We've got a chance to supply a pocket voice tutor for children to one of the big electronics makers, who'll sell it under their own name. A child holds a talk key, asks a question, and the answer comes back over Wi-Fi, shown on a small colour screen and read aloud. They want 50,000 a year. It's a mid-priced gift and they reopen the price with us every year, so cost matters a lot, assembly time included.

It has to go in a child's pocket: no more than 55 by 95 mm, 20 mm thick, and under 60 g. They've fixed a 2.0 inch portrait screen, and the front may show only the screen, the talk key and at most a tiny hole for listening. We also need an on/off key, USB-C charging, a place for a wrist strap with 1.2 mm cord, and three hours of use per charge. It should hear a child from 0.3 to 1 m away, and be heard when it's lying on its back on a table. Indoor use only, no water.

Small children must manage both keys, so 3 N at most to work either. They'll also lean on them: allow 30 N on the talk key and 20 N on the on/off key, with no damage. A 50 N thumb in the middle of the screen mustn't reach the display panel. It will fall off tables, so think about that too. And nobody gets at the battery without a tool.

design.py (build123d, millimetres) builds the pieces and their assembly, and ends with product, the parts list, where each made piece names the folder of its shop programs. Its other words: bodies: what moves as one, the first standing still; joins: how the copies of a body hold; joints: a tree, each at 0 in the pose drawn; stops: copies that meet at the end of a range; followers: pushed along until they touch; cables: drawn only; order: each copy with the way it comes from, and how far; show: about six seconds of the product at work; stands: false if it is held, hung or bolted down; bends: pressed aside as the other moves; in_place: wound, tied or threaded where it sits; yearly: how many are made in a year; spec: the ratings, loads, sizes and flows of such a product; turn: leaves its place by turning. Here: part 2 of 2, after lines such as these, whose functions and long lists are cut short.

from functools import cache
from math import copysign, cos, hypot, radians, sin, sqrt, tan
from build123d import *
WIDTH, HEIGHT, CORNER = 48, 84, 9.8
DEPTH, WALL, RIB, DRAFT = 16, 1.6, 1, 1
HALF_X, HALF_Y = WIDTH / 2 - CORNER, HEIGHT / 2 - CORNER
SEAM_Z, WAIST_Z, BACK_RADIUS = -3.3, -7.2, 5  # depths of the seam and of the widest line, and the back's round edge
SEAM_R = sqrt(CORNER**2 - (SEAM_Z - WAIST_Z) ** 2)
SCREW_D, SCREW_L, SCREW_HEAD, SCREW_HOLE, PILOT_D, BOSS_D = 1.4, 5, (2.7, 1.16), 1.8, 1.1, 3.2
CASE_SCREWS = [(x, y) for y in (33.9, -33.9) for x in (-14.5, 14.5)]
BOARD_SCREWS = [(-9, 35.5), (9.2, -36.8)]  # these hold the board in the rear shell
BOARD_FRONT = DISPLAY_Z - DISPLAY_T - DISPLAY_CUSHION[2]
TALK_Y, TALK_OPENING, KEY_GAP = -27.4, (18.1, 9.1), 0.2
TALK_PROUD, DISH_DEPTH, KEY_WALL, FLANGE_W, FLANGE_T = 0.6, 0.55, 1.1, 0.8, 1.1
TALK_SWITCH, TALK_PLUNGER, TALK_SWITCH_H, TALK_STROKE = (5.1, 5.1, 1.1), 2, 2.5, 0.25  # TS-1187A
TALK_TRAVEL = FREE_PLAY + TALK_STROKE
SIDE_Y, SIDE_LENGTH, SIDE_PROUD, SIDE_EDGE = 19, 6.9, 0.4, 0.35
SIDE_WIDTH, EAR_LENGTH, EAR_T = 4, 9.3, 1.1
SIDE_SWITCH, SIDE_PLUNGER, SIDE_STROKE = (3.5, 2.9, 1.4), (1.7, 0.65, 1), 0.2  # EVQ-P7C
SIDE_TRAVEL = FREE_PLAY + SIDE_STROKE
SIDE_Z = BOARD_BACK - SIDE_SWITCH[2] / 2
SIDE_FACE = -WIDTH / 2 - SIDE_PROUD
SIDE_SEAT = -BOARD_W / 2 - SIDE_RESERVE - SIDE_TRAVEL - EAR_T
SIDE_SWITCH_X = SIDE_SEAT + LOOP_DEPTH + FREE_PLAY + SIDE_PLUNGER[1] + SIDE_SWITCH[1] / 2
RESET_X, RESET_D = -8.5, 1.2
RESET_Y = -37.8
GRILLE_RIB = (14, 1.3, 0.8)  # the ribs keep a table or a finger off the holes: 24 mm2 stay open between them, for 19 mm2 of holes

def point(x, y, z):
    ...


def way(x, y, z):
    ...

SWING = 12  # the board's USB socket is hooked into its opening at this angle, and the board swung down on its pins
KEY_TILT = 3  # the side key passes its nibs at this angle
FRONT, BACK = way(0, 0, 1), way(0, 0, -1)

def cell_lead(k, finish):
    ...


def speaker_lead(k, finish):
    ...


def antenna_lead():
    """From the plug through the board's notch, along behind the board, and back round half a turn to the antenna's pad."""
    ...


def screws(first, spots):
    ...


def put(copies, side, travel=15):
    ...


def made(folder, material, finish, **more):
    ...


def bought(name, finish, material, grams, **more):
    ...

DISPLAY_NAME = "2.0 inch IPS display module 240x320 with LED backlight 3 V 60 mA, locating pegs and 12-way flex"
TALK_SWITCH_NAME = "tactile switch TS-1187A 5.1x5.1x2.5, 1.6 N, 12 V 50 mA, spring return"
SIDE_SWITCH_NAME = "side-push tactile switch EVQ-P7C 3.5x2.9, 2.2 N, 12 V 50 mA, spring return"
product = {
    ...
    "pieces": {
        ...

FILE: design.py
        "Talk key": made("talk_key", "ABS", "#eeeeee plastic", flexible=True),  # only its two arms bend, and the cap is stiff
        "Talk pad": made("talk_pad", "rubber EPDM", "black rubber"),
        "Side key": made("side_key", "ABS", "#eeeeee plastic"),
        "Lens": made("lens", "acrylic", "#101418 clear"),
        "Lens tape": made("lens_tape", "foam", "#050505 foam"),  # this, the display's cushion and the cell tape stick on both faces; the other foams are soft polyurethane
        "Display cushion": made("display_cushion", "foam", "black foam"),
        "Microphone mesh": made("microphone_mesh", "fabric", "black fabric"),  # both meshes are polyester with an adhesive rim that seals the weave under the gasket
        "Microphone gasket": made("microphone_gasket", "silicone", "dark grey rubber"),
        "Main board": made("main_board", "FR4", "green plastic"),
        "Shield": made("shield", "steel DC01", "tin"),
        "Insulator": made("insulator", "PET", "#d9a520 plastic"),
        "Cell tape": made("cell_tape", "foam", "grey foam"),
        "Cell cushion": made("cell_cushion", "foam", "black foam"),
        "Speaker mesh": made("speaker_mesh", "fabric", "black fabric"),
        "Speaker gasket": made("speaker_gasket", "foam", "black foam"),
        "Speaker pad": made("speaker_pad", "foam", "black foam"),
        "Rating label": made("rating_label", "PET", "#dcdcdc plastic"),
        "Display": bought(DISPLAY_NAME, "#0487ad plastic", "glass", 6),
        "Display flex": bought(DISPLAY_NAME, "#c8781e plastic", "PET", 0.1, flexible=True),
        "Microphone": bought("MEMS microphone MSM261S4030H0, I2S, top port, 3.3 V 1 mA", "nickel", "brass C260", 0.03),
        "Talk switch": bought(TALK_SWITCH_NAME, "stainless steel", "PA6", 0.08),
        "Talk switch plunger": bought(TALK_SWITCH_NAME, "brass", "brass C260", 0.02),
        "Side switch": bought(SIDE_SWITCH_NAME, "stainless steel", "PA6", 0.03),
        "Side switch plunger": bought(SIDE_SWITCH_NAME, "black plastic", "PA6", 0.005),
        "USB socket": bought("USB Type-C socket TYPE-C-31-M-12, 5 V 3 A", "stainless steel", "stainless steel 304", 0.8),
        "Flex socket": bought("FPC socket FH12-12S-0.5SH with latch, 0.5 A", "#e6dcc0 plastic", "PA6", 0.25),
        "Cell socket": bought("JST ACH socket BM03B-ACHSS, 2 A", "#f0ead8 plastic", "PA6", 0.04),
        "Cell plug": bought("JST ACH plug ACHR-03V-S, 2 A", "white plastic", "PA6", 0.03),
        "Speaker socket": bought("JST ACH socket BM02B-ACHSS, 2 A", "#f0ead8 plastic", "PA6", 0.03),
        "Speaker plug": bought("JST ACH plug ACHR-02V-S, 2 A", "white plastic", "PA6", 0.02),
        "Antenna socket": bought("U.FL-R-SMT-1 coaxial socket, 50 ohm", "gold", "brass C260", 0.02),
        "Antenna plug": bought("U.FL-LP(V)-040 coaxial plug, 50 ohm", "gold", "brass C260", 0.05),
        "Antenna": bought("self-adhesive flexible antenna 2.4 GHz 15x6", "black plastic", "PET", 0.2),
        "Speaker": bought("boxed speaker 25x15x4, 8 ohm 1.5 W", "black plastic", "ABS", 3),
        "Cell": bought("lithium polymer cell 503040, 3.7 V 600 mAh, 42 long with protection circuit and 10k thermistor", "aluminium", "aluminium 1050-H14", 12),
        "Screw": {"bought": f"TAPPING {SCREW_D}x{SCREW_L}"},
    },
    "bodies": {"case": ["Front shell-1"], "talk key": ["Talk key-1", "Talk pad-1"], "talk plunger": ["Talk switch plunger-1"],
               "side key": ["Side key-1"], "side plunger": ["Side switch plunger-1"], "reset plunger": ["Side switch plunger-2"]},
    "joins": [
        *[[copy, "Main board-1", "solder"] for copy in ("Microphone-1", "Talk switch-1", "Side switch-1", "Side switch-2", "USB socket-1", "Flex socket-1",
                                                        "Cell socket-1", "Speaker socket-1", "Antenna socket-1", "Shield-1")],
        # The plugs click in and pull out again, and the flex socket's latch clamps the display's flex
        ["Cell plug-1", "Cell socket-1", "press"], ["Speaker plug-1", "Speaker socket-1", "press"], ["Antenna plug-1", "Antenna socket-1", "press"],
        # Each of these is a self-adhesive face, not wet glue
        ["Lens tape-1", "Front shell-1", "glue"], ["Lens-1", "Lens tape-1", "glue"], ["Talk pad-1", "Talk key-1", "glue"],
        ["Display cushion-1", "Main board-1", "glue"], ["Display-1", "Display cushion-1", "glue"], ["Microphone mesh-1", "Front shell-1", "glue"],
        ["Cell tape-1", "Rear shell-1", "glue"], ["Cell-1", "Cell tape-1", "glue"], ["Insulator-1", "Cell-1", "glue"], ["Cell cushion-1", "Shield-1", "glue"],
        ["Speaker mesh-1", "Rear shell-1", "glue"], ["Speaker gasket-1", "Speaker mesh-1", "glue"], ["Speaker-1", "Speaker gasket-1", "glue"],
        ["Speaker pad-1", "Speaker-1", "glue"], ["Speaker pad-2", "Speaker-1", "glue"],
        ["Antenna-1", "Rear shell-1", "glue"], ["Rating label-1", "Rear shell-1", "glue"],
    ],
    # Each key's range ends with its switch home; the reserve that parts give beyond that, until the key lands on the board, is left out
    "joints": [
        {"name": "talk", "type": "slide", "on": "case", "moves": "talk key", "at": point(0, TALK_Y, 0), "axis": BACK, "range": [0, TALK_TRAVEL]},
        {"name": "talk switch", "type": "slide", "on": "case", "moves": "talk plunger", "at": point(0, TALK_Y, BOARD_FRONT + TALK_SWITCH_H), "axis": BACK, "range": [0, TALK_STROKE]},
        {"name": "power", "type": "slide", "on": "case", "moves": "side key", "at": point(SIDE_FACE, SIDE_Y, SIDE_Z), "axis": [1, 0, 0], "range": [0, SIDE_TRAVEL]},
        {"name": "power switch", "type": "slide", "on": "case", "moves": "side plunger", "at": point(SIDE_SWITCH_X, SIDE_Y, SIDE_Z), "axis": [1, 0, 0], "range": [0, SIDE_STROKE]},
        {"name": "reset switch", "type": "slide", "on": "case", "moves": "reset plunger", "at": point(RESET_X, RESET_Y, SIDE_Z), "axis": way(0, 1, 0), "range": [0, SIDE_STROKE]},
    ],
    "followers": [{"joint": "talk switch", "between": ["Talk switch plunger-1", "Talk pad-1"], "toward": -1},
                  {"joint": "power switch", "between": ["Side switch plunger-1", "Side key-1"], "toward": -1}],
    "bends": [["Talk key-1", "Front shell-1"]],  # the arms' eyes are heat-staked to the shell, and the arms bend with the key
    "stops": [{"joint": "talk", "at": 0, "between": ["Talk key-1", "Front shell-1"]},
              {"joint": "talk", "at": TALK_TRAVEL, "between": ["Talk pad-1", "Talk switch plunger-1"]},
              {"joint": "talk switch", "at": TALK_STROKE, "between": ["Talk switch plunger-1", "Talk switch-1"]},
              {"joint": "power", "at": 0, "between": ["Side key-1", "Rear shell-1"]},
              {"joint": "power", "at": SIDE_TRAVEL, "between": ["Side key-1", "Side switch plunger-1"]},
              {"joint": "power switch", "at": SIDE_STROKE, "between": ["Side switch plunger-1", "Side switch-1"]},
              {"joint": "reset switch", "at": SIDE_STROKE, "between": ["Side switch plunger-2", "Side switch-2"]}],
    # Supply rails
    #   VBUS   5 V, 0.7 A (1.2 A peak) from the USB socket through fuse F1 (holds 1 A, trips at 1.8): feeds the charger (300 mA into the cell)
    #          and, through the 3 A diode D1, VSYS. Nothing feeds it back: on the cell it lies at ground.
    #   VBAT   3.0 to 4.2 V, 0.9 A peak from the protected cell through fuse F2 (as F1): red and black leads (28 AWG) to J2; the yellow lead is its thermistor.
    #   VSYS   VBAT through Q1, or VBUS: feeds the amplifier (0.5 A peak) and the regulator.
    #   3.3 V  600 mA from the regulator U5: controller and radio (350 mA peak), flash, microphone, display and backlight (60 mA).
    # Loads and inputs
    #   Speaker, 8 ohm: amplifier U6, by the red and black pair to J4.  Antenna: the controller's radio, by the coaxial lead to J5.
    #   Display and backlight (Q2): by the flex to J3.  Microphone: I2S, soldered to the board.  Talk switch: GPIO0.
    #   Side switch or USB: enables the regulator, which the controller then holds on, and lets go to switch off. On USB the screen shows the charge.
    #   Reset switch, behind the pinhole: restarts the controller; held for 5 s on the cell, it switches off. There are no motors and no stop button.
    "cables": [cell_lead(-1, "red plastic"), cell_lead(0, "yellow plastic"), cell_lead(1, "black plastic"),
               speaker_lead(-0.5, "red plastic"), speaker_lead(0.5, "black plastic"), antenna_lead()],
    "order": [
        {"put": ["Front shell-1"]},
        put("Lens tape-1", FRONT), put("Lens-1", FRONT), put("Microphone mesh-1", BACK), put("Microphone gasket-1", BACK),
        {"group": "talk key", "steps": [{"put": ["Talk key-1"]}, put("Talk pad-1", BACK)]},
        put("@talk key", BACK),
        {"group": "board", "steps": [
            {"put": ["Main board-1"]},
            put(["Microphone-1", "Cell socket-1", "Speaker socket-1", "Antenna socket-1"], FRONT), put(["Talk switch-1", "Talk switch plunger-1"], FRONT),
            put(["Side switch-1", "Side switch plunger-1"], BACK), put(["Side switch-2", "Side switch plunger-2"], BACK),
            put(["USB socket-1", "Flex socket-1", "Shield-1"], BACK), put("Cell cushion-1", BACK),
            put("Display cushion-1", FRONT), put("Display-1", FRONT),
            # The flex comes bonded to the display; it is passed through the slot and latched before the display is stuck down
            {"put": ["Display flex-1"], "in_place": "threaded"}]},
        # The rear shell lies on its back and takes all that has a lead, so no lead joins the halves.
        {"group": "back", "steps": [
            {"put": ["Rear shell-1"]},
            {"put": ["Side key-1"], "turn": {"at": point(SIDE_SEAT, SIDE_Y, SIDE_Z + SIDE_WIDTH / 2), "axis": way(0, 1, 0), "angle": -KEY_TILT},
             "path": [way(0, 0, 0.15), way(2.5, 0, 2.5 * tan(radians(KEY_TILT))), way(0, 0, 15)]},
            put("Speaker mesh-1", FRONT), put("Speaker gasket-1", FRONT), put("Speaker-1", FRONT), put(["Speaker pad-1", "Speaker pad-2"], FRONT),
            put("Antenna-1", FRONT), put("Cell tape-1", FRONT), put("Cell-1", FRONT), put("Insulator-1", FRONT),
            {"put": ["@board"], "turn": {"at": point(0, -HALF_Y - SEAM_R, SEAM_Z), "axis": [1, 0, 0], "angle": SWING},
             "path": [way(0, 1.3, 1.3 * tan(radians(SWING))), way(0, 0, 25)]},
            put(screws(1 + len(CASE_SCREWS), BOARD_SCREWS), FRONT),
            put(["Antenna plug-1", "Speaker plug-1"], FRONT), put("Cell plug-1", FRONT)]},
        put("@back", BACK), put(screws(1, CASE_SCREWS), BACK), put("Rating label-1", BACK),
    ],
    "show": [{"move": {"power": SIDE_TRAVEL}, "seconds": 0.8}, {"light": True, "seconds": 1}, {"move": {"power": 0}, "seconds": 0.6},
             {"move": {"talk": TALK_TRAVEL}, "seconds": 1.2}, {"move": {"talk": 0}, "seconds": 0.6},
             {"move": {"talk": TALK_TRAVEL}, "seconds": 1.2}, {"move": {"talk": 0}, "seconds": 0.6}],
    "stands": False,  # it is held in the hand, and laid down on the ribs of its back
    "spec": {"size": [WIDTH + SIDE_PROUD, GRILLE_RIB[2] + DEPTH + TALK_PROUD, HEIGHT], "grams": 52,
             "volts": 3.7, "watts": 0.7, "run_hours": 3,
             "work": [{"drive": "talk", "by": "finger", "out": "talk switch", "travel": TALK_STROKE, "newtons": 1.6},
                      {"drive": "power", "by": "finger", "out": "power switch", "travel": SIDE_STROKE, "newtons": 2.2}],
             "loads": [{"joint": "talk", "newtons": 30}, {"joint": "power", "newtons": 20}]},
}
